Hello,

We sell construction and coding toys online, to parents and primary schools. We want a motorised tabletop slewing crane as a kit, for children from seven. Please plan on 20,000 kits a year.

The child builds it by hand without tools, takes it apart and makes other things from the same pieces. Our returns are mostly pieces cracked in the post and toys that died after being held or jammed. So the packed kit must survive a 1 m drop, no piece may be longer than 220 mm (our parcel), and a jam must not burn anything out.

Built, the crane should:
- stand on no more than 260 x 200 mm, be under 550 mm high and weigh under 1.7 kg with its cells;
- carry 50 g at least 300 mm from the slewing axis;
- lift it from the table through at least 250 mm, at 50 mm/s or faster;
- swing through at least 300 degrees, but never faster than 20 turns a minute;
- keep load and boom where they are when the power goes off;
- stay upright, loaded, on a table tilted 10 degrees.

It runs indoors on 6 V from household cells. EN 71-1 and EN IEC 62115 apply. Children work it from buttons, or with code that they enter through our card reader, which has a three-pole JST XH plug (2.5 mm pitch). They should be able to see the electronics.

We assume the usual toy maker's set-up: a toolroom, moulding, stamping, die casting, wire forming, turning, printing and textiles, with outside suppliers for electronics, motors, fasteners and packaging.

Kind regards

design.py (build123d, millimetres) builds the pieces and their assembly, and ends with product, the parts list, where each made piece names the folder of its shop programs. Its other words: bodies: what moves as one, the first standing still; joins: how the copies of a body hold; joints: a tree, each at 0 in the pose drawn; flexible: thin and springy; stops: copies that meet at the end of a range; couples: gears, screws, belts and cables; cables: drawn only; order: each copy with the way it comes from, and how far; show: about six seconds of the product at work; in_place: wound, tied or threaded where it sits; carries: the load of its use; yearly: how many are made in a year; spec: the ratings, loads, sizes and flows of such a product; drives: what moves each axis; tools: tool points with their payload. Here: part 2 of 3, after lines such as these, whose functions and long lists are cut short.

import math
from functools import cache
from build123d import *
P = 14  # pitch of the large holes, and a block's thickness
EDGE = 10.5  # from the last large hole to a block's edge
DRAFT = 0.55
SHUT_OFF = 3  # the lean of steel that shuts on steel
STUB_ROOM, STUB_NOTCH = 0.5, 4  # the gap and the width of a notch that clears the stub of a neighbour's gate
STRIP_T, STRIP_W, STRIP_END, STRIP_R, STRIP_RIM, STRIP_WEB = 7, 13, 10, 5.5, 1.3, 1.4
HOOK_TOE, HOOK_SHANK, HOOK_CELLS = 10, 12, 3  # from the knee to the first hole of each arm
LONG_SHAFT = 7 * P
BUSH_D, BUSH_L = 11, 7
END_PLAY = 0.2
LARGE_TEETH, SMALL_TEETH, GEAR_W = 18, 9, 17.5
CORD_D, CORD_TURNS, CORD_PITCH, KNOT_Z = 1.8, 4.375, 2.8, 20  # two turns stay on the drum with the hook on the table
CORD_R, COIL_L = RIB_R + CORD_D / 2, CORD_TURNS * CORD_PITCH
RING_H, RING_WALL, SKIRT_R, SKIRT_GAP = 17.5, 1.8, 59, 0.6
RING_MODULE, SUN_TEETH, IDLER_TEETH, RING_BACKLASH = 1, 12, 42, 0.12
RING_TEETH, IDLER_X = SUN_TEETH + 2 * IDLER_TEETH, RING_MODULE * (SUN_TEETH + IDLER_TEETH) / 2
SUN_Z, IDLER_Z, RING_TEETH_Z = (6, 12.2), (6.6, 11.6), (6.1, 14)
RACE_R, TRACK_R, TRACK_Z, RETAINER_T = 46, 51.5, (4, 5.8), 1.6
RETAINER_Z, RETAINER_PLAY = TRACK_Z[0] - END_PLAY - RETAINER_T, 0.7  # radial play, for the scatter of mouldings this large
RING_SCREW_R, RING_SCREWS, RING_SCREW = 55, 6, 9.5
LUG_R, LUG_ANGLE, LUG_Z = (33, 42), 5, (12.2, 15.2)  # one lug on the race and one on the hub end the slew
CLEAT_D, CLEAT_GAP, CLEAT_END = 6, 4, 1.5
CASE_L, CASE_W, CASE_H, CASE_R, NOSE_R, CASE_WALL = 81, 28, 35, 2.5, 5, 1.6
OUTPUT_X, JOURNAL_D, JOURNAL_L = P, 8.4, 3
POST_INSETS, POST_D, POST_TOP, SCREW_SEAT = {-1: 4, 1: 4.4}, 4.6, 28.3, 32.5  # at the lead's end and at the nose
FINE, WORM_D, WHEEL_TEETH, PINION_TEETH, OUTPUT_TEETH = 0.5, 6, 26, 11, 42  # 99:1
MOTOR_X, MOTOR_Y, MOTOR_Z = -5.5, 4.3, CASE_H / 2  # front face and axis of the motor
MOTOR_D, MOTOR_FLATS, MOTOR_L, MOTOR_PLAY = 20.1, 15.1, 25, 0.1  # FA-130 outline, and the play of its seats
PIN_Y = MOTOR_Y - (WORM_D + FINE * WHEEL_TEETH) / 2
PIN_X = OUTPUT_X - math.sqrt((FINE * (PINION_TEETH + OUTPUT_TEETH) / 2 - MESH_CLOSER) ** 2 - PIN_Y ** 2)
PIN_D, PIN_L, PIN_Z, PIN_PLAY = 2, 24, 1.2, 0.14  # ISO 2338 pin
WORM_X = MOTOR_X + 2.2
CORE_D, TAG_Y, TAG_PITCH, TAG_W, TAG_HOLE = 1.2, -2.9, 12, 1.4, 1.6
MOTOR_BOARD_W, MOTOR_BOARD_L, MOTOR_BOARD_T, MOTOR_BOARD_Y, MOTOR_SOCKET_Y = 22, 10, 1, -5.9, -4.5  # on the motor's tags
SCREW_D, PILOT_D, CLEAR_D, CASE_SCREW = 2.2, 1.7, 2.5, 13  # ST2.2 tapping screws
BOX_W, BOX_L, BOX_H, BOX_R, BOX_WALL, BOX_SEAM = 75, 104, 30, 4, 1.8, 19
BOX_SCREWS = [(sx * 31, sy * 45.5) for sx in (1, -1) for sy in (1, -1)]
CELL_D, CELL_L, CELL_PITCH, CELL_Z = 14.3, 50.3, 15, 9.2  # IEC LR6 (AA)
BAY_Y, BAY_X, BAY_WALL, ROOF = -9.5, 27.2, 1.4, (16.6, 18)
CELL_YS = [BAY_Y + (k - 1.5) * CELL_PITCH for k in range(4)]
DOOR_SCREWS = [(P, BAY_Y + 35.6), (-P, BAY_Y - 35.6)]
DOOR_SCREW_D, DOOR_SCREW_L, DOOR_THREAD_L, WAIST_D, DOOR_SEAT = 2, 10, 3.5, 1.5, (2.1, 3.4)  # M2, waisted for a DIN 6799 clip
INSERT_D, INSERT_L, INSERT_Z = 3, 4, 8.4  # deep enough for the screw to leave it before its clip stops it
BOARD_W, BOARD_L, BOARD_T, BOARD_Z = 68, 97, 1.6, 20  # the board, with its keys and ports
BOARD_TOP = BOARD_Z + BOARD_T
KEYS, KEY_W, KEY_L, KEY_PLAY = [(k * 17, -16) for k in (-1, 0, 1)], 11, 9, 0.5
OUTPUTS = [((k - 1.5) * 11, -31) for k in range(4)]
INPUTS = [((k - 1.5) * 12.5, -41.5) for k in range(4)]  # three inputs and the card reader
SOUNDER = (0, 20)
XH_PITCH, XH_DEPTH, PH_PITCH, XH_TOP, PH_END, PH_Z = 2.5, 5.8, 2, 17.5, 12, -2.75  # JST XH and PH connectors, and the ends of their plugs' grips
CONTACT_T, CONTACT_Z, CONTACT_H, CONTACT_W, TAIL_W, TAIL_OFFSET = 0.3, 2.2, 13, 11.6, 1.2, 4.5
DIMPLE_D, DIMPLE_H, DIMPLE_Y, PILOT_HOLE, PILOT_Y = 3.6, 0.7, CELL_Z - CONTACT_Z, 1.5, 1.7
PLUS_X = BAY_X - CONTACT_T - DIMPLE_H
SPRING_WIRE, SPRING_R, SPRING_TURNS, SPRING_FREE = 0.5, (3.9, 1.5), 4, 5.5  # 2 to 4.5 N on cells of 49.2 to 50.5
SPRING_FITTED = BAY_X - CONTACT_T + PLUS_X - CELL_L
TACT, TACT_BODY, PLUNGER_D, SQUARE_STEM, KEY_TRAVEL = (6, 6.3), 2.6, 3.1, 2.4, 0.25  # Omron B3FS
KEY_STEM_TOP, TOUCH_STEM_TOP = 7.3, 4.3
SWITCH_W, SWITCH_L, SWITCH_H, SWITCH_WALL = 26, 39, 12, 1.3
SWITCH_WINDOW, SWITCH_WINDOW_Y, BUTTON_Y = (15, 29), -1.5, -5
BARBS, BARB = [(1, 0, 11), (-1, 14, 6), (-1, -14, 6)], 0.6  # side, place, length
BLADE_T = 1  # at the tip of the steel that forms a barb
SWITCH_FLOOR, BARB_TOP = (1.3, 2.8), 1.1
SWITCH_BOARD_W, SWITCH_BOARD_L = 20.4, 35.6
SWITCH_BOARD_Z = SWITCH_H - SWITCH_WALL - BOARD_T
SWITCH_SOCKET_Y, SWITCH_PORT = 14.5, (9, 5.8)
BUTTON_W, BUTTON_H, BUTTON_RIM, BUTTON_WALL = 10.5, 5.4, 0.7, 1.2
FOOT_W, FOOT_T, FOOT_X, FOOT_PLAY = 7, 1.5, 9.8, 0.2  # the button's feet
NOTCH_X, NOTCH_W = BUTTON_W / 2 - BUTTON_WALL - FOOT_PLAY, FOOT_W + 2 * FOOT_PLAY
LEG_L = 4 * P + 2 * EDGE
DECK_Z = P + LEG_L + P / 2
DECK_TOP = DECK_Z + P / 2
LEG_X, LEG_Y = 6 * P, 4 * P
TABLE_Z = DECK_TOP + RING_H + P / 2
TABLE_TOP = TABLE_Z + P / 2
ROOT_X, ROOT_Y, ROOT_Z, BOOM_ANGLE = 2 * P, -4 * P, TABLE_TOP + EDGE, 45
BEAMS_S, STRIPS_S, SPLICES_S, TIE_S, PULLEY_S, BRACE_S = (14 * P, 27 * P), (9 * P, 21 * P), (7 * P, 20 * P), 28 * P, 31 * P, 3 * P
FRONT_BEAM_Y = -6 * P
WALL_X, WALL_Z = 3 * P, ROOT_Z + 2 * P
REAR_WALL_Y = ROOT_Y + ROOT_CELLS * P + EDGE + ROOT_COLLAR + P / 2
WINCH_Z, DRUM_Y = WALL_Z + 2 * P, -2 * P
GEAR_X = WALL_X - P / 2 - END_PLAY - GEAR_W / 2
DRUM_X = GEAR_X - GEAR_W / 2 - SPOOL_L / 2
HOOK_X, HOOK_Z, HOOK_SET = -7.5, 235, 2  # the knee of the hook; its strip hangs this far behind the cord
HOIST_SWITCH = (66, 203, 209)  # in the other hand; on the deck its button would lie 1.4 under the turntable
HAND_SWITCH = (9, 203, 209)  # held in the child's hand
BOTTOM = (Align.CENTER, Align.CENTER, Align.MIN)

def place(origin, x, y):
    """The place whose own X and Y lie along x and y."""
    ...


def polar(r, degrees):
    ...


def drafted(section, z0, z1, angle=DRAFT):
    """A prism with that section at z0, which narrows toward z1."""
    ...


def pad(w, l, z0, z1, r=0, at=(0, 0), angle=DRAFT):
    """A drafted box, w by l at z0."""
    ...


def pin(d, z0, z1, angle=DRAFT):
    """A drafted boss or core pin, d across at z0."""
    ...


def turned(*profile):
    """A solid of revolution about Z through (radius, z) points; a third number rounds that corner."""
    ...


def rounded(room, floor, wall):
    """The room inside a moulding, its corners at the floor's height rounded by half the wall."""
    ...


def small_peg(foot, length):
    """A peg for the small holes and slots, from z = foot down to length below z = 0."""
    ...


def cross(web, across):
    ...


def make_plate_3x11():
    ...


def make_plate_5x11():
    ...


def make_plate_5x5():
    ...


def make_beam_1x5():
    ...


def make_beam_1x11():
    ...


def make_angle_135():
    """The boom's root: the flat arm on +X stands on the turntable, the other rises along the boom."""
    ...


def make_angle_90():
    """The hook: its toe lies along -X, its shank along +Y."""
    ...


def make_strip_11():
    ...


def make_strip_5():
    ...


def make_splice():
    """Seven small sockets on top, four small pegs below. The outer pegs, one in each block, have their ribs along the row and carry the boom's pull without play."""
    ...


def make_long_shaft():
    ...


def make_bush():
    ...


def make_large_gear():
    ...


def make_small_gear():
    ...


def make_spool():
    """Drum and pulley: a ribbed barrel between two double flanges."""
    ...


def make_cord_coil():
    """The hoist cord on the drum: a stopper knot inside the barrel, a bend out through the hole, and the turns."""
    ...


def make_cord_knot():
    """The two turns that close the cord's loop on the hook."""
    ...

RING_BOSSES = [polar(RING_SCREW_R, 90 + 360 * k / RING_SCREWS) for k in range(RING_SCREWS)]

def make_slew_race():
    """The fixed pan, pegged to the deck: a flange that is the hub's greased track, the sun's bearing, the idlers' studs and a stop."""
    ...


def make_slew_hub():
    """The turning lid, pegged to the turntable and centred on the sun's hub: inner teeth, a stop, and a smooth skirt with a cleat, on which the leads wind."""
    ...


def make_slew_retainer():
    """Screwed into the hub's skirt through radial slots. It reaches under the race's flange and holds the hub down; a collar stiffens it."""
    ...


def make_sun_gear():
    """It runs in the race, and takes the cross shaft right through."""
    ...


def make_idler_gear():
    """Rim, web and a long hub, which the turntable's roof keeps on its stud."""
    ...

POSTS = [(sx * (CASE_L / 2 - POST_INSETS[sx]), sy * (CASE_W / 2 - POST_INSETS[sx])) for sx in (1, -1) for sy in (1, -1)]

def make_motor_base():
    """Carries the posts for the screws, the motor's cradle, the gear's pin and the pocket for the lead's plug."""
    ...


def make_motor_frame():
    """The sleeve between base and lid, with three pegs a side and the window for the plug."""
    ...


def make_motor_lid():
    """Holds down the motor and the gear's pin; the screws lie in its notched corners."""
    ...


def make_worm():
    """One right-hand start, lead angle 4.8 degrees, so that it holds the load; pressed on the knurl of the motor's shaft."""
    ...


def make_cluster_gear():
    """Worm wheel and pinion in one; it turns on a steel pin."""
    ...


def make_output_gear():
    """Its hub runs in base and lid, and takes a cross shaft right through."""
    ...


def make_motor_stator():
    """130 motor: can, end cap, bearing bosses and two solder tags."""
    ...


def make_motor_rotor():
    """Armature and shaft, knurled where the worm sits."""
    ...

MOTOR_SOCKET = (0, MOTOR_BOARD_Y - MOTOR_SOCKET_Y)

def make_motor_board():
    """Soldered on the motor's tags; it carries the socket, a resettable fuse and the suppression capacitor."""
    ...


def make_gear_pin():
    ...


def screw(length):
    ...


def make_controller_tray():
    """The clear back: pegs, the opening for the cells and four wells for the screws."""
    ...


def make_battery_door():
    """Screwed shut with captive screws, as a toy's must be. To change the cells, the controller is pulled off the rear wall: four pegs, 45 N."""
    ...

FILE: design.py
def make_door_screw():
    """Its waist slides in the clip, which can't pass the thread."""
    r, waist, tip = DOOR_SCREW_D / 2, WAIST_D / 2, -DOOR_SCREW_L
    with BuildPart() as part:
        add(turned((0, tip), (waist, tip), (r, tip + 0.25), (r, tip + DOOR_THREAD_L), (waist, tip + DOOR_THREAD_L), (waist, 0), (2, 0), (2, 0.8), (1.2, 1.6), (0, 1.6)))
        extrude(cross(0.5, 2).moved(Pos(0, 0, 0.7)), amount=1, mode=Mode.SUBTRACT)
    return part.part


def make_door_clip():
    with BuildPart() as part:
        with BuildSketch():
            Circle(2)
            Circle(WAIST_D / 2, mode=Mode.SUBTRACT)
            Rectangle(3, 1.28, align=(Align.MIN, Align.CENTER), mode=Mode.SUBTRACT)
        extrude(amount=0.4)
    return part.part


def make_door_insert():
    return turned((DOOR_SCREW_D / 2, -INSERT_L), (INSERT_D / 2, -INSERT_L), (INSERT_D / 2, 0), (DOOR_SCREW_D / 2, 0))


def contact_places():
    """Each contact's (side, middle, width): the four cells lie in series, both ends of the chain on +X."""
    bridge = CELL_PITCH + CONTACT_W
    return [(1, CELL_YS[0], CONTACT_W), (1, CELL_YS[3], CONTACT_W), (1, BAY_Y, bridge), (-1, BAY_Y - CELL_PITCH, bridge), (-1, BAY_Y + CELL_PITCH, bridge)]


def tail_places():
    """Where the two terminals' tails rise through the board: minus, plus."""
    return [(BAY_X - CONTACT_T / 2, y + TAIL_OFFSET) for y in CELL_YS[::3]]


def make_cell_holder():
    """The dark blue inner box: a bay for four AA cells, open toward the door, under a roof that carries the board."""
    (under, over), bay_l = ROOF, 4 * CELL_PITCH
    with BuildPart() as part:
        add(pad(BOARD_W + 0.6, BOARD_L + 0.6, under, over, 2))
        add(pad(2 * (BAY_X + BAY_WALL) + 0.4, bay_l + 2 * BAY_WALL + 0.3, under, BOX_WALL, 1, (0, BAY_Y)))
        add(pad(50, 27, under, BOX_WALL, 1, (0, 34)))
        fillet(part.faces().filter_by(Plane.XY).sort_by(Axis.Z)[1].inner_wires().edges(), BAY_WALL / 2)
        add(rounded(pad(2 * BAY_X + 0.3, bay_l + 0.3, BOX_WALL, under, 1, (0, BAY_Y)), under, BAY_WALL), mode=Mode.SUBTRACT)
        add(rounded(pad(47.4, 24, BOX_WALL, under, 1, (0, 34.1)), under, BAY_WALL), mode=Mode.SUBTRACT)
        for x in (-15, 15):  # saddles for the cells
            add(pad(1.3, bay_l + 1, under, CELL_Z + 3, at=(x, BAY_Y)))
        with Locations(*[Pos(0, y, CELL_Z) * Rot(0, 90, 0) for y in CELL_YS]):
            Cylinder(CELL_D / 2 + 0.05, 40, mode=Mode.SUBTRACT)
        for side in (1, -1):  # ribs take the contacts' edges, and hold a reversed cell 0.5 off its dimple
            for k in ((-2, -1, 1, 2) if side > 0 else (-2, 0, 2)):
                add(pad(2.6, 5.4 if abs(k) < 2 else 3.2, under, BOX_WALL + 3, at=(side * (BAY_X - 0.2), BAY_Y + k * CELL_PITCH - (abs(k) == 2) * math.copysign(1.1, k))))
        for side, y, width in contact_places():
            add(pad(0.7, width + 0.3, BOX_WALL, CONTACT_Z + CONTACT_H, at=(side * (BAY_X - 0.2), y)), mode=Mode.SUBTRACT)
        add([pad(2, TAIL_W + 0.8, BOX_WALL, over, at=(x - 0.6, y)) for x, y in tail_places()], mode=Mode.SUBTRACT)
        add([pad(3, 2, under, DOOR_SEAT[1] + 0.5, at=(x, y - math.copysign(3.5, y))) for x, y in DOOR_SCREWS])
        with Locations(*DOOR_SCREWS):  # room for each screw's clip, and above it the seat of its insert
            add(pin(6.6, under, DOOR_SEAT[1]))
            add([pin(4.4, DOOR_SEAT[1], INSERT_Z), pin(INSERT_D, INSERT_Z, INSERT_Z + INSERT_L + 1, 0), pin(INSERT_D - 0.2, INSERT_Z + INSERT_L + 1, under)], mode=Mode.SUBTRACT)
        with Locations(*BOX_SCREWS, (KEYS[0][0] / 2, -24), (KEYS[2][0] / 2, -24)):
            add(pin(4.6, over, BOARD_Z))
        with Locations(*BOX_SCREWS):
            add(pin(CLEAR_D, under, BOARD_Z), mode=Mode.SUBTRACT)
    return part.part


def make_controller_cover():
    """The clear front, with windows for keys, sockets and sounder. A raised hook, printed red, marks the hoist's output."""
    inner = BOX_H - BOX_WALL
    with BuildSketch() as hook:
        with Locations((OUTPUTS[0][0], OUTPUTS[0][1] + 6.8)):
            Polygon((-2, -0.6), (-2, -2.2), (2, -2.2), (2, 2.2), (1, 2.2), (1, -1.2), (-1, -1.2), (-1, -0.6), align=None)
    with BuildPart() as part:
        add(pad(BOX_W, BOX_L, BOX_SEAM, BOX_H, BOX_R, angle=1))
        fillet(part.faces().sort_by(Axis.Z)[-1].edges(), 2.5)
        add(rounded(pad(BOX_W - 2 * BOX_WALL, BOX_L - 2 * BOX_WALL, BOX_SEAM, inner, BOX_R - BOX_WALL, angle=1), inner, BOX_WALL), mode=Mode.SUBTRACT)
        for x, y in BOX_SCREWS:  # ribs tie each boss to both walls
            add([pad(4, 1.3, inner, BOARD_TOP + 0.5, at=(x + math.copysign(3.5, x), y)), pad(1.3, 4, inner, BOARD_TOP + 0.5, at=(x, y + math.copysign(3.5, y)))])
        with Locations(*BOX_SCREWS):
            add(pin(5.4, inner, BOARD_TOP))
            add(pin(PILOT_D + 0.15, BOARD_TOP, inner + 0.5), mode=Mode.SUBTRACT)
        with BuildSketch(Plane.XY.offset(inner)):
            with Locations(*KEYS):
                RectangleRounded(KEY_W + 2 * KEY_PLAY, KEY_L + 2 * KEY_PLAY, 3)
            with Locations(*OUTPUTS):
                Rectangle(socket_width(2) + 1, 7.2)
            with Locations(*INPUTS):
                Rectangle(socket_width(3) + 1, 7.2)
            with Locations(SOUNDER):
                with GridLocations(0, 3, 1, 3):
                    SlotOverall(9, 1.4)
        extrude(amount=BOX_WALL, mode=Mode.SUBTRACT)
        add(drafted(hook.sketch, BOX_H, BOX_H + 0.4, 5))
    return part.part


def cap(w, l, z0, z1, r, wall):
    """The hollow cap of a key or button."""
    with BuildPart() as part:
        add(pad(w, l, z0, z1, r, angle=1))
        fillet(part.faces().sort_by(Axis.Z)[-1].edges(), 0.5)
        add(pad(w - 2 * BUTTON_WALL, l - 2 * BUTTON_WALL, z0, z1 - wall, max(r - BUTTON_WALL, 0.3), angle=1), mode=Mode.SUBTRACT)
    return part.part


def make_key():
    """Its flange makes it captive, and stays clear of the cover so that no tolerance holds the switch down."""
    top, low, seat = BOX_H + 1.2 - BOARD_TOP, BOX_H - BOX_WALL - BOARD_TOP - KEY_PLAY - 1, KEY_STEM_TOP - 1.8
    with BuildPart() as part:
        add(cap(KEY_W, KEY_L, low, top, 2.5, BUTTON_WALL))
        add(pad(5, 5, top - BUTTON_WALL, seat, 1.5))
        add(pad(SQUARE_STEM - 0.02, SQUARE_STEM - 0.02, seat, KEY_STEM_TOP), mode=Mode.SUBTRACT)
        with BuildSketch(Plane.XY.offset(low)):
            RectangleRounded(KEY_W + 3, KEY_L + 3, 3)
            RectangleRounded(KEY_W - 1, KEY_L - 1, 2, mode=Mode.SUBTRACT)
        extrude(amount=1)
    return part.part


BRIDGE_DIMPLES = (-CELL_PITCH / 2, CELL_PITCH / 2)
TAIL_TOP = BOARD_TOP + 1 - CONTACT_Z


def contact(dimples, tail):
    """A contact plate, flat in XY, Y from the door toward the roof. A dimple meets a cell's plus, or centres the spring for its minus."""
    with BuildPart() as part:
        with BuildSketch():
            Rectangle((len(dimples) - 1) * CELL_PITCH + CONTACT_W, CONTACT_H, align=(Align.CENTER, Align.MIN))
            with Locations(*[(x, PILOT_Y) for x in dimples]):
                Circle(PILOT_HOLE / 2, mode=Mode.SUBTRACT)
            if tail:
                with Locations((-TAIL_OFFSET, 0)):
                    Rectangle(TAIL_W, TAIL_TOP, align=(Align.CENTER, Align.MIN))
        extrude(amount=CONTACT_T)
        for z, mode in ((CONTACT_T, Mode.ADD), (0, Mode.SUBTRACT)):
            with Locations(*[(x, DIMPLE_Y, z) for x in dimples]):
                Cone(DIMPLE_D / 2 + DIMPLE_H, DIMPLE_D / 2, DIMPLE_H, align=BOTTOM, mode=mode)
    return part.part


def make_cell_bridge():
    return contact(BRIDGE_DIMPLES, False)


def make_cell_terminal():
    return contact((0,), True)


def make_cell_spring():
    """A conical spring as the cell holds it, flat at both ends."""
    (wide, narrow), steps = SPRING_R, 12 * SPRING_TURNS
    rise = lambda t: min(max((t - 0.2) / 0.68, 0), 1) * (SPRING_FITTED - SPRING_WIRE)
    with BuildPart() as part:
        with BuildLine():
            path = Spline(*[(*polar(wide + (narrow - wide) * t, 360 * SPRING_TURNS * t), SPRING_WIRE / 2 + rise(t)) for t in (k / steps for k in range(steps + 1))])
        with BuildSketch(Plane(path @ 0, z_dir=path % 0)):
            Circle(SPRING_WIRE / 2)
        sweep()
    return part.part


def make_cell():
    r = CELL_D / 2
    return turned((0, 0), (r - 0.4, 0), (r, 0.5), (r, 48.6), (r - 0.4, 49.1), (2.55, 49.1), (2.55, CELL_L), (0, CELL_L))


def make_main_board():
    with BuildPart() as part:
        with BuildSketch():
            RectangleRounded(BOARD_W, BOARD_L, 2)
            with Locations(*BOX_SCREWS):
                Circle(CLEAR_D / 2, mode=Mode.SUBTRACT)
            with Locations(*tail_places()):
                Circle(0.8, mode=Mode.SUBTRACT)
        extrude(amount=BOARD_T)
    return part.part


def socket_width(poles):
    return XH_PITCH * poles + 2.4


def socket(poles):
    """JST XH header: a shroud with a keyway."""
    with BuildPart() as part:
        Box(socket_width(poles), XH_DEPTH, 7, align=BOTTOM)
        add([pad(socket_width(poles) - 1.6, 4.2, 1.5, 7, angle=0.01), pad(1.4, 2, 3, 7, at=(0, -2.5), angle=0.01)], mode=Mode.SUBTRACT)
    return part.part


def plug(poles):
    """JST XHP housing, with its key, and a grip that stands out of the cover."""
    with BuildPart() as part:
        with Locations((0, 0, 1.5)):
            Box(socket_width(poles) - 1.56, 4.24, 8, align=BOTTOM)
        with Locations((0, -2.3, 3.2)):
            Box(1.2, 1, 6.3, align=BOTTOM)
        with Locations((0, 0, 8.5)):
            Box(socket_width(poles), 4.24, XH_TOP - 8.5, align=BOTTOM)
    return part.part


def make_tact_body():
    with BuildPart() as part:
        Box(*TACT, TACT_BODY, align=BOTTOM)
        add([pad(3.7, 3.7, 0.4, 1.4, angle=0.01), pin(PLUNGER_D + 0.4, 1.4, TACT_BODY, 0)], mode=Mode.SUBTRACT)
    return part.part


def tact_stem(square):
    """The plunger, plain or with a square stem for a key."""
    with BuildPart() as part:
        with Locations((0, 0, 0.4 + KEY_TRAVEL)):
            Box(3.6, 3.6, 1 - KEY_TRAVEL, align=BOTTOM)
            if square:
                Box(SQUARE_STEM, SQUARE_STEM, KEY_STEM_TOP - 0.4 - KEY_TRAVEL, align=BOTTOM)
        add(pin(PLUNGER_D, 1.4, TOUCH_STEM_TOP, 0))
    return part.part


# ======== touch switch

SWITCH_INNER = (SWITCH_W - 2 * SWITCH_WALL, SWITCH_L - 2 * SWITCH_WALL)
SWITCH_BASE = (SWITCH_INNER[0] - 0.2, SWITCH_INNER[1] - 0.3)
SWITCH_BASE_GATE = (5, -SWITCH_BASE[1] / 2)


def barb_cores():
    """The blades that come through the roof to form the tops of the barbs. Their backs form the wall; the other three sides lean, as they shut on the core."""
    back = SWITCH_INNER[0] / 2 + 0.05
    with BuildPart() as blades:
        add([pad(2 * BLADE_T, length + 0.2, BARB_TOP, SWITCH_H, at=(side * back, y), angle=-SHUT_OFF) for side, y, length in BARBS])
        add(pad(2 * back, SWITCH_L, BARB_TOP, SWITCH_H, angle=-DRAFT), mode=Mode.INTERSECT)
    return blades.solids()


def make_switch_case():
    roof, wall = SWITCH_H - SWITCH_WALL, SWITCH_INNER[0] / 2
    with BuildPart() as part:
        add(pad(SWITCH_W + 0.2, SWITCH_L + 0.2, 0, SWITCH_H, 0.8))
        chamfer(part.faces().sort_by(Axis.Z)[-1].edges(), 0.25)
        add(pad(*SWITCH_INNER, 0, roof), mode=Mode.SUBTRACT)
        for side, y, length in BARBS:
            with BuildSketch(Plane.XZ.offset(-y)):
                Polygon(*[(side * x, z) for x, z in ((wall + 0.2, 0), (wall, 0), (wall - BARB, 0.9), (wall - BARB, BARB_TOP), (wall + 0.2, BARB_TOP))][::side], align=None)
            extrude(amount=length / 2, both=True)
        add(barb_cores(), mode=Mode.SUBTRACT)
        add(pad(STUB_NOTCH, 2 * STUB_ROOM, 0, SWITCH_FLOOR[1], at=SWITCH_BASE_GATE), mode=Mode.SUBTRACT)  # clears the base's gate
        add([pad(1.8, 1.2, roof, SWITCH_FLOOR[1], at=(-side * (wall - 0.45), y)) for side, y, _ in BARBS])  # ribs that guide the board and seat the base
        add(pad(*SWITCH_WINDOW, SWITCH_H, roof, at=(0, SWITCH_WINDOW_Y), angle=3), mode=Mode.SUBTRACT)
        with Locations((0, SWITCH_L / 2, SWITCH_BOARD_Z + PH_Z)):
            Box(SWITCH_PORT[0], 4, SWITCH_PORT[1], mode=Mode.SUBTRACT)
    return part.part


def make_switch_base():
    """Hooks behind the case's two corner barbs, and snaps past the middle one; its posts hold the board up against the roof."""
    low, high = SWITCH_FLOOR
    with BuildPart() as part:
        add(pad(*SWITCH_BASE, low, high, 1))
        chamfer(part.faces().sort_by(Axis.Z)[-1].edges(), 0.5)
        with GridLocations(0, 2 * P, 1, 2):
            add(small_peg(low, 2.8), rotation=(0, 0, 90))  # the ribs face the seats of a block's slots
        with Locations(*[(sx * 8.5, sy * 14.5) for sx in (1, -1) for sy in (1, -1)], (0, BUTTON_Y)):
            add(pin(2.6, high, SWITCH_BOARD_Z))
    return part.part


def make_switch_board():
    """Two notches guide the button's feet."""
    with BuildPart() as part:
        with BuildSketch() as outline:
            Rectangle(SWITCH_BOARD_W, SWITCH_BOARD_L)
            with Locations(*[(s * (NOTCH_X + P / 2), BUTTON_Y) for s in (1, -1)]):
                Rectangle(P, NOTCH_W, mode=Mode.SUBTRACT)
            fillet(outline.vertices(), 0.5)
        extrude(amount=BOARD_T)
    return part.part


def make_switch_button():
    """It rests on the switch's plunger. Two feet slide in the board's notches and reach under the case's roof, so it is guided and captive."""
    outer, inner, sole = BUTTON_W / 2, BUTTON_W / 2 - BUTTON_WALL, -FOOT_PLAY - FOOT_T
    with BuildPart() as part:
        add(cap(BUTTON_W, BUTTON_W, BUTTON_RIM, BUTTON_H, 0.8, BUTTON_H - TOUCH_STEM_TOP))
        with BuildSketch(Plane.XZ):
            Polygon((inner, BUTTON_RIM), (inner, sole), (FOOT_X, sole), (FOOT_X, -FOOT_PLAY), (outer + 0.4, -FOOT_PLAY), (outer, 0.2), (outer, BUTTON_RIM), align=None)
            mirror(about=Plane.YZ)
        extrude(amount=FOOT_W / 2, both=True)
    return part.part


def make_switch_socket():
    """JST PH side-entry header; it hangs under the board and opens toward +Y."""
    with BuildPart() as part:
        with Locations((0, 0, PH_Z)):
            Box(9.9, 6, 5.5)
        with Locations((0, 1, PH_Z)):
            Box(7.8, 5, 4.5, mode=Mode.SUBTRACT)
        with Locations((0, 1, PH_Z - 2.5)):
            Box(1.6, 5, 1, mode=Mode.SUBTRACT)
    return part.part


def make_switch_plug():
    """JST PHR housing, with its key, and a grip that stands out of the case."""
    with BuildPart() as part:
        with Locations((0, -1.5, PH_Z)):
            Box(7.84, PH_END + 1.5, 4.54, align=(Align.CENTER, Align.MIN, Align.CENTER))
        with Locations((0, 0.75, PH_Z - 2.3)):
            Box(1.4, 4.5, 0.6)
    return part.part


# ======== places

X, Y, Z = Vector(1, 0, 0), Vector(0, 1, 0), Vector(0, 0, 1)
ALONG, ABOVE = Vector(0, *polar(1, 180 - BOOM_ANGLE)), Vector(0, *polar(1, 90 - BOOM_ANGLE))
SIDES = (1, -1)


def on_boom(x, s, t=0):
    return Vector(x, ROOT_Y, ROOT_Z) + ALONG * s + ABOVE * t


def across(x, y, z, turn=0):
    """The place of a wheel or shaft whose axis lies along X."""
    return place((x, y, z), Y, Z) * Rot(0, 0, turn)


PULLEY = on_boom(0, PULLEY_S)
FALL = PULLEY + X * HOOK_X - Y * CORD_R  # where the cord leaves the pulley
HANGER = Vector(HOOK_X, FALL.Y + HOOK_SET, HOOK_Z + HOOK_SHANK + 2 * P)
HOOK = Vector(HOOK_X, HANGER.Y - EDGE - STRIP_T / 2, HOOK_Z)
SLEW_MOTOR, HOIST_MOTOR = place((0, -OUTPUT_X, DECK_Z - P / 2), Y, X), place((WALL_X + P / 2, 0, WINCH_Z), Y, Z)
MOTORS = (SLEW_MOTOR, HOIST_MOTOR)
IN_CRADLE = place((MOTOR_X, MOTOR_Y, MOTOR_Z), -Y, -Z)
ON_TAGS = place((MOTOR_X - MOTOR_L, MOTOR_BOARD_Y, MOTOR_Z), -Z, -Y)
IN_RECESS = ON_TAGS * Pos(*MOTOR_SOCKET, MOTOR_BOARD_T)
BOX = place((0, REAR_WALL_Y + P / 2, WALL_Z), -X, Z)
SWITCHES = (Pos(*HOIST_SWITCH) * Rot(0, 0, 180), Pos(*HAND_SWITCH) * Rot(0, 0, 180))
BUTTONS = [at * Pos(0, BUTTON_Y, SWITCH_BOARD_Z + BOARD_T) for at in SWITCHES]
SWITCH_SOCKETS = [at * Pos(0, SWITCH_SOCKET_Y, SWITCH_BOARD_Z) for at in SWITCHES]
on_board = lambda at: BOX * Pos(*at, BOARD_TOP)
CONTACTS = [BOX * place((side * BAY_X, y, CONTACT_Z), -Y * side, Z) for side, y, _ in contact_places()]
CELLS = [BOX * Pos(s * (CELL_L - PLUS_X), y, CELL_Z) * Rot(0, -90 * s, 0) for y, s in zip(CELL_YS, SIDES * 2)]  # each from its minus end
RING = Pos(0, 0, DECK_TOP)
EYE = HANGER + Z * 2 * P
in_door = lambda z: [BOX * Pos(*at, z) * Rot(180, 0, 0) for at in DOOR_SCREWS]

if __name__ == "__main__":
    plate_3x11, plate_5x11, plate_5x5, beam_1x5, beam_1x11 = make_plate_3x11(), make_plate_5x11(), make_plate_5x5(), make_beam_1x5(), make_beam_1x11()
    angle_135, strip_11, strip_5, splice = make_angle_135(), make_strip_11(), make_strip_5(), make_splice()
    long_shaft, bush, spool = make_long_shaft(), make_bush(), make_spool()
    copies = lambda piece, places: [at * piece for at in places]
    in_motors = lambda piece, *places: [motor * at * piece for motor in MOTORS for at in places or [Location()]]
    outside = WALL_X + P / 2 + CASE_H + END_PLAY
    assembly = Compound(children=[
        *copies(plate_3x11, [place((s * LEG_X, 0, P / 2), -Y, -X) for s in SIDES]),  # Plate 3x11
        place((0, 0, DECK_Z), -Y, -X) * plate_3x11,  # Plate 3x11-3
        place((0, -5 * P, TABLE_Z), -X, Y) * plate_3x11,  # Plate 3x11-4
        *copies(plate_5x11, [place((s * 5 * P, 0, DECK_Z), -Y, -X) for s in SIDES]),  # Plate 5x11
        place((0, 0, TABLE_Z), -X, Y) * plate_5x11,  # Plate 5x11-3
        *copies(plate_5x5, [place((s * WALL_X, 0, WALL_Z), -Y * s, -Z * s) for s in SIDES]),  # Plate 5x5
        place((0, REAR_WALL_Y, WALL_Z), X, Z) * plate_5x5,  # Plate 5x5-3
        *copies(beam_1x5, [place((s * LEG_X, t * LEG_Y, P + LEG_L / 2), Z, Y) for s in SIDES for t in SIDES]),  # Beam 1x5
        place((0, FRONT_BEAM_Y, ROOT_Z), X, Z) * beam_1x5,  # Beam 1x5-5
        *copies(beam_1x5, [place((s * 5 * P, -2 * P, ROOT_Z), Y, Z) for s in SIDES]),  # Beam 1x5
        place(on_boom(0, TIE_S, EDGE + P / 2), X, ALONG) * beam_1x5,  # Beam 1x5-8
        *copies(beam_1x11, [place(on_boom(s * ROOT_X, at), ALONG, -ABOVE) for at in BEAMS_S for s in SIDES]),  # Beam 1x11
        *copies(angle_135, [across(s * ROOT_X, ROOT_Y, ROOT_Z) for s in SIDES]),  # Angle 135
        across(*HOOK) * make_angle_90(),  # Angle 90-1
        *copies(strip_11, [place((s * 2 * P, 0, DECK_Z), Y, Z) for s in SIDES]),  # Strip 11
        place((0, -3 * P, TABLE_Z), X, Z) * strip_11,  # Strip 11-3
        *copies(strip_11, [place(on_boom(s * ROOT_X, at, EDGE + STRIP_T / 2), ALONG, X) for at in STRIPS_S for s in SIDES]),  # Strip 11
        place(on_boom(0, BRACE_S, -EDGE - STRIP_T / 2), X, ALONG) * strip_5,  # Strip 5-1
        place(HANGER, Z, X) * strip_5,  # Strip 5-2
        *copies(splice, [place(on_boom(s * (ROOT_X + P / 2), at, t * P / 2), ALONG, -ABOVE * s) for at in SPLICES_S for s in SIDES for t in SIDES]),  # Splice
        Pos(0, 0, TABLE_TOP + BUSH_L + 1 - LONG_SHAFT / 2) * long_shaft,  # Long shaft-1
        across(WALL_X - LONG_SHAFT / 2, DRUM_Y, WINCH_Z) * long_shaft,  # Long shaft-2
        across(outside + BUSH_L + 3 - LONG_SHAFT / 2, OUTPUT_X, WINCH_Z) * long_shaft,  # Long shaft-3
        across(*PULLEY, BOOM_ANGLE) * long_shaft,  # Long shaft-4
        RING * make_slew_race(),  # Slew race-1

        RING * make_slew_hub(),  # Slew hub-1
        RING * Pos(0, 0, RETAINER_Z) * make_slew_retainer(),  # Slew retainer-1
        RING * make_sun_gear(),  # Sun gear-1
        *copies(make_idler_gear(), [RING * Pos(s * IDLER_X, 0) for s in SIDES]),  # Idler gear
        *copies(screw(RING_SCREW), [RING * Pos(*at, RETAINER_Z) * Rot(180, 0, 0) for at in RING_BOSSES]),  # Retainer screw
        across(GEAR_X, DRUM_Y, WINCH_Z) * make_large_gear(),  # Large gear-1
        across(GEAR_X, OUTPUT_X, WINCH_Z) * make_small_gear(),  # Small gear-1
        across(DRUM_X, DRUM_Y, WINCH_Z) * spool,  # Spool-1
        across(*PULLEY, BOOM_ANGLE) * spool,  # Spool-2
        across(DRUM_X, DRUM_Y, WINCH_Z) * make_cord_coil(),  # Cord coil-1
        Pos(EYE + Vector(0, -HOOK_SET, KNOT_Z)) * make_cord_knot(),  # Cord knot-1
        Pos(0, 0, TABLE_TOP + 2 * END_PLAY + BUSH_L / 2) * bush,  # Yellow bush-1
        Pos(0, 0, DECK_Z - P / 2 - CASE_H - END_PLAY - BUSH_L / 2) * bush,  # Yellow bush-2
        across(outside + BUSH_L / 2, OUTPUT_X, WINCH_Z) * bush,  # Yellow bush-3
        *copies(bush, [across(P / 2 - WALL_X + END_PLAY + (k + 0.5) * BUSH_L, DRUM_Y, WINCH_Z) for k in (1, 0)]),  # Grey bush
        *copies(bush, [across(*PULLEY + X * s * (ROOT_X + P / 2 + END_PLAY + BUSH_L / 2), BOOM_ANGLE) for s in SIDES]),  # Grey bush
        *in_motors(make_motor_base()),  # Motor base
        *in_motors(make_motor_frame()),  # Motor frame
        *in_motors(make_motor_lid()),  # Motor lid
        *in_motors(make_motor_stator(), IN_CRADLE),  # Motor stator
        *in_motors(make_motor_rotor(), IN_CRADLE),  # Motor rotor
        *in_motors(make_worm(), IN_CRADLE * Pos(0, 0, WORM_X - MOTOR_X)),  # Worm
        *in_motors(make_gear_pin(), Pos(PIN_X, PIN_Y, PIN_Z)),  # Gear pin
        *in_motors(make_cluster_gear(), Pos(PIN_X, PIN_Y)),  # Cluster gear
        *in_motors(make_output_gear(), Pos(OUTPUT_X, 0)),  # Output gear
        *in_motors(make_motor_board(), ON_TAGS),  # Motor board
        *in_motors(socket(2), IN_RECESS),  # Motor socket
        *in_motors(screw(CASE_SCREW), *[Pos(*at, SCREW_SEAT) for at in POSTS]),  # Motor screw
        BOX * make_controller_tray(),  # Controller tray-1
        BOX * make_controller_cover(),  # Controller cover-1
        BOX * make_battery_door(),  # Battery door-1
        BOX * make_cell_holder(),  # Cell holder-1
        *copies(make_cell_terminal(), CONTACTS[:2]),  # Cell terminal
        *copies(make_cell_bridge(), CONTACTS[2:]),  # Cell bridge
        *copies(make_cell_spring(), [cell * Pos(0, 0, -SPRING_FITTED) for cell in CELLS]),  # Cell spring
        *copies(make_cell(), CELLS),  # Cell
        BOX * Pos(0, 0, BOARD_Z) * make_main_board(),  # Main board-1
        *copies(socket(2), map(on_board, OUTPUTS)),  # Output socket
        *copies(socket(3), map(on_board, INPUTS)),  # Input socket
        *copies(plug(2), [*map(on_board, OUTPUTS[::2]), *(motor * IN_RECESS for motor in MOTORS)]),  # Motor plug
        *copies(plug(3), map(on_board, INPUTS[:2])),  # Input plug
        *copies(make_tact_body(), map(on_board, KEYS)),  # Key switch
        *copies(tact_stem(square=True), map(on_board, KEYS)),  # Key stem
        *copies(make_key(), map(on_board, KEYS)),  # Key
        *copies(screw(CASE_SCREW), [BOX * Pos(*at, ROOF[0] - 1.6) * Rot(180, 0, 0) for at in BOX_SCREWS]),  # Case screw
        *copies(make_door_screw(), in_door(DOOR_SEAT[0])),  # Door screw
        *copies(make_door_clip(), in_door(DOOR_SEAT[1] + 0.5)),  # Door clip
        *copies(make_door_insert(), in_door(INSERT_Z)),  # Door insert
        *copies(make_switch_case(), SWITCHES),  # Switch case
        *copies(make_switch_base(), SWITCHES),  # Switch base
        *copies(make_switch_board(), [at * Pos(0, 0, SWITCH_BOARD_Z) for at in SWITCHES]),  # Switch board
        *copies(make_tact_body(), [at * Rot(0, 0, 90) for at in BUTTONS]),  # Touch switch
        *copies(tact_stem(square=False), BUTTONS),  # Touch stem
        *copies(make_switch_button(), BUTTONS),  # Switch button
        *copies(make_switch_socket(), SWITCH_SOCKETS),  # Switch socket
        *copies(make_switch_plug(), SWITCH_SOCKETS),  # Switch plug
    ])


# ======== the product

def named(piece, *numbers):
    return [f"{piece}-{n}" for n in numbers]


def moulded(folder, finish, material="ABS"):
    return {"folder": folder, "material": material, "finish": finish}


def put(names, way, travel):
    return {"put": [names] if isinstance(names, str) else names, "from": list(way), "travel": travel}


def pressed(piece, *into):
    return [[piece, other, "press"] for other in into]


def point(at, *local):
    return (at * Pos(*local)).position


def way(at, *local):
    return point(at, *local) - at.position


def cable(d, finish, *runs):
    """A cable through runs of (body, points); at each point it heads from the one before to the one after."""
    stops = [(body, Vector(p)) for body, points in runs for p in points]
    unit = lambda a, b: (stops[b][1] - stops[a][1]).normalized()
    heads = [unit(0, 1), *((unit(k - 1, k) + unit(k, k + 1)).normalized() for k in range(1, len(stops) - 1)), unit(-2, -1)]
    return {"d": d, "finish": finish, "through": [[body, list(p), list(head)] for (body, p), head in zip(stops, heads)]}


def lead(port, cores, ends, *runs):
    """A flat lead from that port of the controller: its cores run side by side, and ends(u) takes each to its pole."""
    stops = [(body, Vector(p)) for body, points in runs for p in points]
    sides = [-X]
    for (_, before), (_, after) in zip([(None, point(on_board(port), 0, 0, XH_TOP + 3)), *stops], [*stops[1:], (None, ends(0)[0])]):
        head = (after - before).normalized()
        sides.append((sides[-1] - head * sides[-1].dot(head)).normalized())
    return [cable(CORE_D, "black rubber", ("turntable", [point(on_board(port), XH_PITCH * u, 0, z) for z in (XH_TOP, XH_TOP + 3)]),
                  *((body, [p + side * CORE_D * u]) for (body, p), side in zip(stops, sides[1:])), (stops[-1][0], ends(u)))
            for u in (k - (cores - 1) / 2 for k in range(cores))]


def to_motor(motor):
    return lambda u: [point(motor * IN_RECESS, XH_PITCH * u, 0, z) for z in (XH_TOP + 4, XH_TOP)]


def through_cleat(z):
    """In under the controller, and between the hub's skirt and its cleat at that height over the deck."""
    return [(x, SKIRT_R + CLEAT_GAP / 2 + y, DECK_TOP + z) for x, y in ((16, 18), (14, 4), (8, 0), (0, 0), (-8, 0), (-13, 6))]


def to_switch(at):
    return lambda u: [point(at, PH_PITCH * u, y, PH_Z) for y in (PH_END + 5, PH_END)]


def gearmotor_steps(n):
    motor = MOTORS[n - 1]
    up, forward = way(motor, 0, 0, 1), way(motor, 1, 0, 0)
    return [{"group": f"motor board {n}", "steps": [{"put": [f"Motor board-{n}"]}, put(f"Motor socket-{n}", -forward, 5)]},
            {"group": f"worm drive {n}", "steps": [{"put": [f"Motor stator-{n}", f"Motor rotor-{n}"]}, put(f"Worm-{n}", forward, 12), put(f"@motor board {n}", -forward, 6)]},
            {"group": f"gearmotor {n}", "steps": [
                {"put": [f"Motor base-{n}"]}, put(f"Gear pin-{n}", up, 30), put(f"Output gear-{n}", up, 35), put(f"Cluster gear-{n}", up, 30), put(f"@worm drive {n}", up, 30),
                put(f"Motor frame-{n}", up, 35), put(f"Motor lid-{n}", up, 15), put(named("Motor screw", *range(4 * n - 3, 4 * n + 1)), up, 15), put(f"Motor plug-{n + 2}", -forward, 10)]}]


def switch_steps(n):
    return [{"group": f"switch board {n}", "steps": [{"put": [f"Switch board-{n}"]}, put([f"Touch switch-{n}", f"Touch stem-{n}"], Z, 5), put(f"Switch socket-{n}", -Z, 5)]},
            {"group": f"switch {n}", "steps": [{"put": [f"Switch base-{n}"]}, put(f"@switch board {n}", Z, 10), put(f"Switch button-{n}", Z, 8), put(f"Switch case-{n}", Z, 18),
                                               put(f"Switch plug-{n}", way(SWITCHES[n - 1], 0, 1, 0), 10)]}]


def gearmotor_joints(name, on, motor):
    return [{"name": f"{name} cluster", "type": "hinge", "on": on, "moves": f"{name} cluster", "at": list(point(motor, PIN_X, PIN_Y, MOTOR_Z)), "axis": list(way(motor, 0, 0, 1))},
            {"name": f"{name} rotor", "type": "hinge", "on": on, "moves": f"{name} rotor", "at": list(point(motor, MOTOR_X, MOTOR_Y, MOTOR_Z)), "axis": list(way(motor, 1, 0, 0))}]


def push(name, on, at):
    return {"name": name, "type": "slide", "on": on, "moves": name, "at": list(at.position), "axis": list(way(at, 0, 0, -1)), "range": [0, KEY_TRAVEL]}


def drive(joint, n, ratio, rated, peak):
    return {"joint": joint, "by": [f"Motor stator-{n}", f"Motor rotor-{n}"], "speed": round(GEARMOTOR_SPEED / ratio),
            "rated": round(STAGE_EFFICIENCY * ratio * rated, 3), "peak": round(STAGE_EFFICIENCY * ratio * peak, 3)}


def while_held(button, move, seconds, **how):
    return [{"move": {button: KEY_TRAVEL}, "seconds": 0.1}, {"move": move, "seconds": seconds, **how}, {"move": {button: 0}, "seconds": 0.1}]


BLUE, GREEN, RED, YELLOW, GREY, WHITE = "#1616c8 plastic", "#0c9a3c plastic", "#d81414 plastic", "#f5c00a plastic", "#8c8c8c plastic", "#e4e4e4 plastic"
MOTOR_130 = "130 brushed DC motor with knurled shaft, 6 V 11000 rpm, stall 3.5 mNm at 0.8 A"
TACT_SWITCHES = {"Key": "Omron B3FS-1050 tactile switch 6 x 6 x 7.3, 24 V 50 mA", "Touch": "Omron B3FS-1010 tactile switch 6 x 6 x 4.3, 24 V 50 mA"}
XH_SOCKET = {"bought": "JST B2B-XH-A header, 2 poles 3 A", "material": "PA6", "finish": "white plastic", "grams": 0.3}
SPRUNG_PLATES = ("Cell terminal-1", "Cell bridge-2", "Cell bridge-1", "Cell bridge-3")  # at each cell's minus
CORD = "#d6d2a0 fabric"
KEY_NAMES = ("power key", "mode key", "start key")
BUTTON_NAMES = ("hoist button", "hand button")
SPUR_RATIO, OPEN_RATIO = OUTPUT_TEETH / PINION_TEETH, LARGE_TEETH / SMALL_TEETH
SLEW_RATIO, STAGE_EFFICIENCY = RING_TEETH / SUN_TEETH, 0.9
# The gearmotor: 99:1 and 110 rpm unloaded. Its greased worm, at friction 0.15, passes 34% and locks itself; with the spur stage 30%.
MOTOR_NM_PER_A, IDLE_A, GEARMOTOR_EFFICIENCY = 0.0048, 0.07, 0.3
RATED_A, PEAK_A, HOIST_A = 0.25, 0.6, 0.17  # what the motor's fuse holds, where its driver limits, and where the hoist's does
GEARMOTOR_RATED, GEARMOTOR_PEAK, HOIST_LIMIT = (MOTOR_NM_PER_A * (amps - IDLE_A) * WHEEL_TEETH * SPUR_RATIO * GEARMOTOR_EFFICIENCY for amps in (RATED_A, PEAK_A, HOIST_A))
GEARMOTOR_SPEED = 500  # degrees a second at 0.25 A; the hoist draws less and is faster
SLEW_END = 180 - LUG_ANGLE
HOIST_RANGE = (-405, 780)  # degrees of the drum: from the knot under the pulley to the hook on the table
CORD_RATIO = math.radians(CORD_R)
PAYLOAD_KG = 0.05

product = {
    "name": "Teaching-block slewing crane",
    "yearly": 20000,
    "pieces": {
        "Plate 3x11": moulded("plate_3x11", BLUE), "Plate 5x11": moulded("plate_5x11", GREEN), "Plate 5x5": moulded("plate_5x5", BLUE),
        "Beam 1x5": moulded("beam_1x5", BLUE), "Beam 1x11": moulded("beam_1x11", RED),
        "Angle 135": moulded("angle_135", YELLOW), "Angle 90": moulded("angle_90", YELLOW),
        "Strip 11": moulded("strip_11", YELLOW), "Strip 5": moulded("strip_5", YELLOW), "Splice": moulded("splice", BLUE),
        "Long shaft": moulded("long_shaft", GREY, "acetal (POM)"),
        "Slew race": moulded("slew_race", GREY), "Slew hub": moulded("slew_hub", GREY, "acetal (POM)"), "Slew retainer": moulded("slew_retainer", GREY, "acetal (POM)"),
        "Sun gear": moulded("sun_gear", RED, "acetal (POM)"), "Idler gear": moulded("idler_gear", "white plastic", "PA6"), "Retainer screw": {"bought": f"TAPPING 2.2x{RING_SCREW}"},
        "Large gear": moulded("large_gear", GREY), "Small gear": moulded("small_gear", GREY), "Spool": moulded("spool", GREY),
        "Yellow bush": moulded("bush", YELLOW), "Grey bush": moulded("bush", GREY),
        "Cord coil": {"bought": f"braided polyester cord {CORD_D} mm, the stopper knot and the turns on the drum", "material": "cord", "finish": CORD, "grams": 1},
        "Cord knot": {"bought": f"braided polyester cord {CORD_D} mm, the knot on the hook", "material": "cord", "finish": CORD, "grams": 0.1},
        "Motor base": moulded("motor_base", WHITE), "Motor frame": moulded("motor_frame", WHITE), "Motor lid": moulded("motor_lid", WHITE),
        "Motor stator": {"bought": MOTOR_130, "material": "steel", "finish": "zinc steel", "grams": 12},
        "Motor rotor": {"bought": MOTOR_130, "material": "steel", "finish": "copper", "grams": 6},
        "Worm": moulded("worm", "white plastic", "acetal (POM)"), "Cluster gear": moulded("cluster_gear", "orange plastic", "PA6"),
        "Output gear": moulded("output_gear", RED, "acetal (POM)"),
        "Gear pin": {"bought": "ISO2338 2x24"}, "Motor screw": {"bought": f"TAPPING 2.2x{CASE_SCREW}"},
        "Motor board": {"folder": "motor_board", "material": "FR4", "finish": "green plastic"}, "Motor socket": XH_SOCKET,
        "Controller tray": moulded("controller_tray", "clear", "PC"), "Controller cover": moulded("controller_cover", "clear", "PC"),
        "Battery door": moulded("battery_door", "clear", "PC"), "Cell holder": moulded("cell_holder", "#1c2868 plastic"), "Key": moulded("key", "light grey plastic"),
        "Cell terminal": {"folder": "cell_terminal", "material": "steel DC01", "finish": "nickel"}, "Cell bridge": {"folder": "cell_bridge", "material": "steel DC01", "finish": "nickel"},
        "Cell spring": {"bought": f"conical cell spring, nickel-plated wire {SPRING_WIRE}, free length {SPRING_FREE}", "material": "spring steel", "finish": "nickel", "flexible": True, "grams": 0.1},
        "Cell": {"bought": "CELL AA", "grams": 23}, "Case screw": {"bought": f"TAPPING 2.2x{CASE_SCREW}"},
        "Door screw": {"bought": f"captive pan-head screw M2 x {DOOR_SCREW_L}, cross recess, shank waisted to {WAIST_D}", "material": "steel", "finish": "zinc steel", "grams": 0.3,
                       "threads": [{"male": True, "d": DOOR_SCREW_D, "pitch": 0.4, "from": [0, 0, DOOR_THREAD_L - DOOR_SCREW_L], "to": [0, 0, -DOOR_SCREW_L]}]},
        "Door clip": {"bought": f"DIN6799 {WAIST_D}"}, "Door insert": {"bought": f"INSERT M2x{INSERT_L}"},
        "Main board": {"folder": "main_board", "material": "FR4", "finish": "blue plastic"},
        "Output socket": XH_SOCKET,
        "Input socket": {"bought": "JST B3B-XH-A header, 3 poles 3 A", "material": "PA6", "finish": "white plastic", "grams": 0.4},
        "Motor plug": {"bought": "JST XHP-2 plug with a moulded grip, 2 poles 3 A", "material": "PA6", "finish": "white plastic", "grams": 0.3},
        "Input plug": {"bought": "JST XHP-3 plug with a moulded grip, 3 poles 3 A", "material": "PA6", "finish": "white plastic", "grams": 0.4},
        **{f"{kind} {half}": {"bought": name, "material": "PA6", "finish": "black plastic", "grams": 0.1} for kind, name in TACT_SWITCHES.items() for half in ("switch", "stem")},
        "Switch case": moulded("switch_case", GREY), "Switch base": moulded("switch_base", GREY), "Switch button": moulded("switch_button", GREY),
        "Switch board": {"folder": "switch_board", "material": "FR4", "finish": "#8c0c0c plastic"},
        "Switch socket": {"bought": "JST S3B-PH-SM4-TB header, 3 poles 2 A", "material": "PA6", "finish": "black plastic", "grams": 0.3},
        "Switch plug": {"bought": "JST PHR-3 plug with a moulded grip, 3 poles 2 A", "material": "PA6", "finish": "black plastic", "grams": 0.2},
    },
    "bodies": {
        "base": [*named("Plate 3x11", 1, 2, 3)],
        "turntable": ["Plate 3x11-4", "Plate 5x11-3", *named("Plate 5x5", 1, 2, 3), *named("Beam 1x5", 5, 6, 7, 8), *named("Beam 1x11", 1, 2, 3, 4), *named("Angle 135", 1, 2),
                      *named("Strip 11", *range(3, 8)), "Strip 5-1", *named("Splice", *range(1, 9)), "Slew hub-1", "Slew retainer-1", *named("Retainer screw", *range(1, RING_SCREWS + 1)),
                      "Motor base-2", "Motor frame-2", "Motor lid-2", "Motor stator-2", "Gear pin-2", "Motor board-2", "Motor socket-2", "Motor plug-4", *named("Motor screw", 5, 6, 7, 8),
                      "Controller tray-1", "Controller cover-1", "Battery door-1", "Cell holder-1", "Main board-1", *named("Cell terminal", 1, 2), *named("Cell bridge", 1, 2, 3),
                      *(copy for piece in ("Cell", "Cell spring", "Output socket", "Input socket", "Case screw") for copy in named(piece, 1, 2, 3, 4)), *named("Key switch", 1, 2, 3),
                      *(copy for piece in ("Motor plug", "Input plug", "Door screw", "Door clip", "Door insert") for copy in named(piece, 1, 2))],
        "slew shaft": ["Long shaft-1", "Sun gear-1", "Output gear-1", *named("Yellow bush", 1, 2)],
        **{f"idler {n}": [f"Idler gear-{n}"] for n in (1, 2)},
        "drum": ["Long shaft-2", "Large gear-1", "Spool-1", *named("Grey bush", 1, 2), "Cord coil-1"],
        "hoist shaft": ["Long shaft-3", "Small gear-1", "Output gear-2", "Yellow bush-3"],
        "pulley": ["Long shaft-4", "Spool-2", *named("Grey bush", 3, 4)],
        "hook": ["Angle 90-1", "Strip 5-2", "Cord knot-1"],
        **{f"{name} cluster": [f"Cluster gear-{n}"] for n, name in enumerate(("slew", "hoist"), 1)},
        **{f"{name} rotor": [f"Motor rotor-{n}", f"Worm-{n}"] for n, name in enumerate(("slew", "hoist"), 1)},
        **{name: [f"Key-{n}", f"Key stem-{n}"] for n, name in enumerate(KEY_NAMES, 1)},
        **{name: [f"Switch button-{n}", f"Touch stem-{n}"] for n, name in enumerate(BUTTON_NAMES, 1)},
    },
    "joins": [
        *(join for leg, side in zip((1, 2, 3, 4), (1, 1, 2, 2)) for join in pressed(f"Beam 1x5-{leg}", f"Plate 3x11-{side}", f"Plate 5x11-{side}")),
        *(join for n in (1, 2) for join in pressed(f"Strip 11-{n}", "Plate 3x11-3", f"Plate 5x11-{n}")),
        *pressed("Strip 11-3", "Plate 3x11-4", "Plate 5x11-3"), *pressed("Plate 3x11-4", *named("Beam 1x5", 5, 6, 7)),
        *pressed("Plate 5x11-3", *named("Beam 1x5", 6, 7), *named("Plate 5x5", 1, 2), *named("Angle 135", 1, 2)),
        *pressed("Plate 5x5-3", *named("Angle 135", 1, 2), "Controller tray-1", "Battery door-1"), *pressed("Strip 5-1", *named("Angle 135", 1, 2)),
        *(join for n in (1, 2) for lower, upper in ((f"Strip 11-{3 + n}", f"Strip 11-{5 + n}"),) for join in (
            *pressed(f"Angle 135-{n}", lower, *named("Splice", 2 * n - 1, 2 * n)),
            *pressed(f"Beam 1x11-{n}", lower, upper, *named("Splice", 2 * n - 1, 2 * n, 2 * n + 3, 2 * n + 4)),
            *pressed(f"Beam 1x11-{n + 2}", upper, "Beam 1x5-8", *named("Splice", 2 * n + 3, 2 * n + 4)))),
        *pressed("Angle 90-1", "Strip 5-2"), *pressed("Motor base-1", "Plate 3x11-3"), *pressed("Motor base-2", "Plate 5x5-1"),
        *pressed("Long shaft-1", "Sun gear-1", "Output gear-1", *named("Yellow bush", 1, 2)), *pressed("Slew hub-1", "Plate 5x11-3"), *pressed("Slew race-1", "Plate 3x11-3"),
        *pressed("Long shaft-2", "Large gear-1", "Spool-1", *named("Grey bush", 1, 2)), ["Cord coil-1", "Spool-1", "tie"],
        *pressed("Long shaft-3", "Small gear-1", "Output gear-2", "Yellow bush-3"), *pressed("Long shaft-4", "Spool-2", *named("Grey bush", 3, 4)),
        *(join for n in (1, 2) for join in (
            *pressed(f"Worm-{n}", f"Motor rotor-{n}"), *pressed(f"Gear pin-{n}", f"Motor base-{n}"), *pressed(f"Motor plug-{n}", f"Output socket-{2 * n - 1}"),
            *pressed(f"Input plug-{n}", f"Input socket-{n}"), *pressed(f"Switch plug-{n}", f"Switch socket-{n}"), [f"Switch button-{n}", f"Touch stem-{n}", "rests"],
            *pressed(f"Motor plug-{n + 2}", f"Motor socket-{n}"), [f"Motor socket-{n}", f"Motor board-{n}", "solder"], [f"Motor board-{n}", f"Motor stator-{n}", "solder"],
            *pressed(f"Door insert-{n}", "Cell holder-1"), [f"Door clip-{n}", f"Door screw-{n}", "snap"],
            [f"Switch base-{n}", f"Switch case-{n}", "snap"], [f"Touch switch-{n}", f"Switch board-{n}", "solder"], [f"Switch socket-{n}", f"Switch board-{n}", "solder"])),
        *([copy, "Main board-1", "solder"] for copy in (*named("Output socket", 1, 2, 3, 4), *named("Input socket", 1, 2, 3, 4), *named("Key switch", 1, 2, 3), *named("Cell terminal", 1, 2))),
        *([f"Key-{n}", f"Key stem-{n}", "press"] for n in (1, 2, 3)), *([f"Cell spring-{n}", plate, "solder"] for n, plate in enumerate(SPRUNG_PLATES, 1)),
    ],
    "joints": [
        {"name": "slew", "type": "hinge", "on": "base", "moves": "turntable", "at": [0, 0, DECK_TOP + TRACK_Z[0]], "axis": list(Z), "range": [-SLEW_END, SLEW_END]},
        {"name": "slew shaft", "type": "hinge", "on": "base", "moves": "slew shaft", "at": [0, 0, DECK_Z], "axis": list(Z)},
        *({"name": f"idler {n}", "type": "hinge", "on": "base", "moves": f"idler {n}", "at": [s * IDLER_X, 0, DECK_TOP + sum(IDLER_Z) / 2], "axis": list(Z)} for n, s in enumerate(SIDES, 1)),
        {"name": "hoist", "type": "hinge", "on": "turntable", "moves": "drum", "at": [0, DRUM_Y, WINCH_Z], "axis": list(X), "range": list(HOIST_RANGE)},
        {"name": "hoist shaft", "type": "hinge", "on": "turntable", "moves": "hoist shaft", "at": [WALL_X, OUTPUT_X, WINCH_Z], "axis": list(X)},
        {"name": "pulley", "type": "hinge", "on": "turntable", "moves": "pulley", "at": list(PULLEY), "axis": list(X)},
        # The hook stays upright; hanging free it dips its toe by 15 to 25 degrees, and the toe's peg keeps the load on
        {"name": "hook", "type": "cord", "on": "turntable", "moves": "hook", "at": list(FALL), "axis": list(-Z), "range": [angle * CORD_RATIO for angle in HOIST_RANGE]},
        *gearmotor_joints("slew", "base", SLEW_MOTOR), *gearmotor_joints("hoist", "turntable", HOIST_MOTOR),
        *(push(name, "turntable", on_board(at)) for name, at in zip(KEY_NAMES, KEYS)), *(push(name, "base", at) for name, at in zip(BUTTON_NAMES, BUTTONS)),
    ],
    "stops": [*({"joint": "slew", "at": s * SLEW_END, "between": ["Slew hub-1", "Slew race-1"]} for s in SIDES),
              *({"joint": name, "at": at, "between": [f"{piece} stem-{n}", f"{piece} switch-{n}"]}
                for piece, names in (("Key", KEY_NAMES), ("Touch", BUTTON_NAMES)) for n, name in enumerate(names, 1) for at in (0, KEY_TRAVEL))],
    "couples": [
        *({"follows": f"idler {n}", "drive": "slew", "ratio": RING_TEETH / IDLER_TEETH, "between": [f"Idler gear-{n}", "Slew hub-1"]} for n in (1, 2)),
        {"follows": "slew shaft", "drive": "idler 1", "ratio": -IDLER_TEETH / SUN_TEETH, "between": ["Sun gear-1", "Idler gear-1"]},
        {"follows": "slew cluster", "drive": "slew shaft", "ratio": SPUR_RATIO, "between": ["Cluster gear-1", "Output gear-1"]},
        {"follows": "slew rotor", "drive": "slew cluster", "ratio": WHEEL_TEETH, "between": ["Worm-1", "Cluster gear-1"]},
        {"follows": "hoist shaft", "drive": "hoist", "ratio": -OPEN_RATIO, "between": ["Small gear-1", "Large gear-1"]},
        {"follows": "hoist cluster", "drive": "hoist shaft", "ratio": -SPUR_RATIO, "between": ["Cluster gear-2", "Output gear-2"]},
        {"follows": "hoist rotor", "drive": "hoist cluster", "ratio": WHEEL_TEETH, "between": ["Worm-2", "Cluster gear-2"]},
        {"follows": "hook", "drive": "hoist", "ratio": CORD_RATIO, "drum": "Spool-1"},
    ],
    # Loaded, the slew drags with 0.08 N m on its greased track (0.14 dry) and runs at 12 rpm on full voltage; the hoist takes 0.015 N m. The worms hold both axes.
    # A push of 5 N at the boom's tip, with the base held, puts 0.24 N m on the slew shaft, which bears 0.75.
    "drives": [drive("slew", 1, SLEW_RATIO, GEARMOTOR_RATED, GEARMOTOR_PEAK), drive("hoist", 2, OPEN_RATIO, HOIST_LIMIT, HOIST_LIMIT)],
    "tools": [{"on": "Angle 90-1", "at": list(HOOK + Vector(0, -EDGE - 5, EDGE)), "payload_kg": PAYLOAD_KG}],
    # Rails: four AA cells give 6 V, 1.3 A at most, through a resettable fuse and a MOSFET; a regulator makes 3.3 V, 100 mA, for the logic.
    # The power key toggles that MOSFET through a flip-flop that the processor can't reach, so it cuts both drives whatever the program does.
    # Hoist motor: 6 V, first DRV8847, output 1, the lead along the winch wall. Slew motor: 6 V, second DRV8847, output 3, the lead under the deck.
    # The hoist's bridge limits at 0.17 A, which is 1.6 N on the cord, as 2.3 N would tip the crane. The others limit at 0.6 A, and the fuse in each gearmotor trips by 0.5 A.
    # The processor reads both currents: it stops the slew at 0.4 A, on its stops,
    # and the hoist once it stays at its limit, when the hook snags or meets the boom's head.
    # Hand switch: 3.3 V, input 2. It slews while it is held, the other way at each press; a double tap changes it to the hoist and back.
    # Hoist switch: 3.3 V, input 1. It works the hoist only, and blocks the slew while it is pressed, in case a child pegs it on the deck.
    # The three leads that leave the turntable turn in under the controller, pass the hub's cleat and drop between two pegs of the deck's rear edge. They wind on the hub's skirt
    # and take the 180 mm that half a turn needs from loops that hang behind the deck. Leads
    "cables": [
        cable(CORD_D, CORD,
              ("turntable", [Vector(DRUM_X + COIL_L / 2, DRUM_Y, WINCH_Z) + ABOVE * CORD_R, on_boom(HOOK_X + 1.5, TIE_S - EDGE, EDGE + P + 4.1), on_boom(HOOK_X + 1, TIE_S + EDGE, EDGE + P + 1.4),
                             *(PULLEY + Vector(HOOK_X, *polar(CORD_R + 0.1, a)) for a in (65, 95, 125, 155)), FALL])),
        cable(CORD_D, CORD, ("turntable", [FALL]), ("hook", [EYE + Vector(0, -HOOK_SET, STRIP_END + CORD_D / 2)])),
        cable(CORD_D, CORD, ("hook", [EYE + Vector(0, y, z) for y, z in ((-HOOK_SET, KNOT_Z + 3 * CORD_D), (-HOOK_SET, KNOT_Z + 1.5 * CORD_D), (-HOOK_SET, KNOT_Z), (-5, 12), (-6, 5.5), (-3.5, 1.6), (3.5, 1.6), (6, 5.5), (4.5, 12), (-HOOK_SET, KNOT_Z))])),
        *lead(OUTPUTS[0], 2, to_motor(HOIST_MOTOR), ("turntable", [(26, 105, 145), (40, 96, 149), (46, 60, 165), (54, 20, 178), (54, -35, 180), (57, -57, 184), (64, -63, 194)])),
        *lead(OUTPUTS[2], 2, to_motor(SLEW_MOTOR), ("turntable", [(-5, 105, 138), (-3, 98, 124), (6, 87, 114), *through_cleat(5)]),
              ("base", [(-7, 80, 109), (-7, 91, 100), (-12, 98, 66), (-20, 104, 16), (-34, 108, 4), (-56, 104, 4), (-58, 98, 22), (-36, 92, 66), (-28, 70, 80), (-26, 0, 80), (-24, -60, 76), (-16, -75, 74), (-7, -74, 74)])),
        *lead(INPUTS[0], 3, to_switch(SWITCH_SOCKETS[0]), ("turntable", [(19, 103, 130), (19, 103, 124), (18, 91, 120), *through_cleat(9)]),
              ("base", [(0, 80, 111), (5, 92, 100), (6, 100, 66), (20, 120, 14), (32, 138, 6), (40, 150, 24), (48, 150, 140), (61, 156, 205)])),
        *lead(INPUTS[1], 3, to_switch(SWITCH_SOCKETS[1]), ("turntable", [(7, 103, 130), (7, 103, 124), (9, 91, 120), *through_cleat(7)]),
              ("base", [(-4, 80, 110), (-2, 93, 101), (-6, 110, 66), (-22, 126, 14), (-34, 142, 6), (-40, 152, 24), (-24, 150, 140), (4, 156, 205)])),
    ],
    "order": [
        *gearmotor_steps(1), *gearmotor_steps(2), *switch_steps(1), *switch_steps(2),
        {"group": "electronics", "steps": [
            {"put": ["Main board-1"]}, put([*named("Output socket", 1, 2, 3, 4), *named("Input socket", 1, 2, 3, 4)], Y, 8),
            *(put([f"Key switch-{n}", f"Key stem-{n}"], Y, 8) for n in (1, 2, 3)), put(named("Key", 1, 2, 3), Y, 8)]},
        *({"group": f"contact {n}", "steps": [{"put": [plate]}, put(f"Cell spring-{n}", way(cell, 0, 0, 1), 4)]} for n, (plate, cell) in enumerate(zip(SPRUNG_PLATES, CELLS), 1)),
        {"group": "door", "steps": [{"put": ["Battery door-1"]}, put(named("Door screw", 1, 2), -Y, 12), put(named("Door clip", 1, 2), X, 4)]},
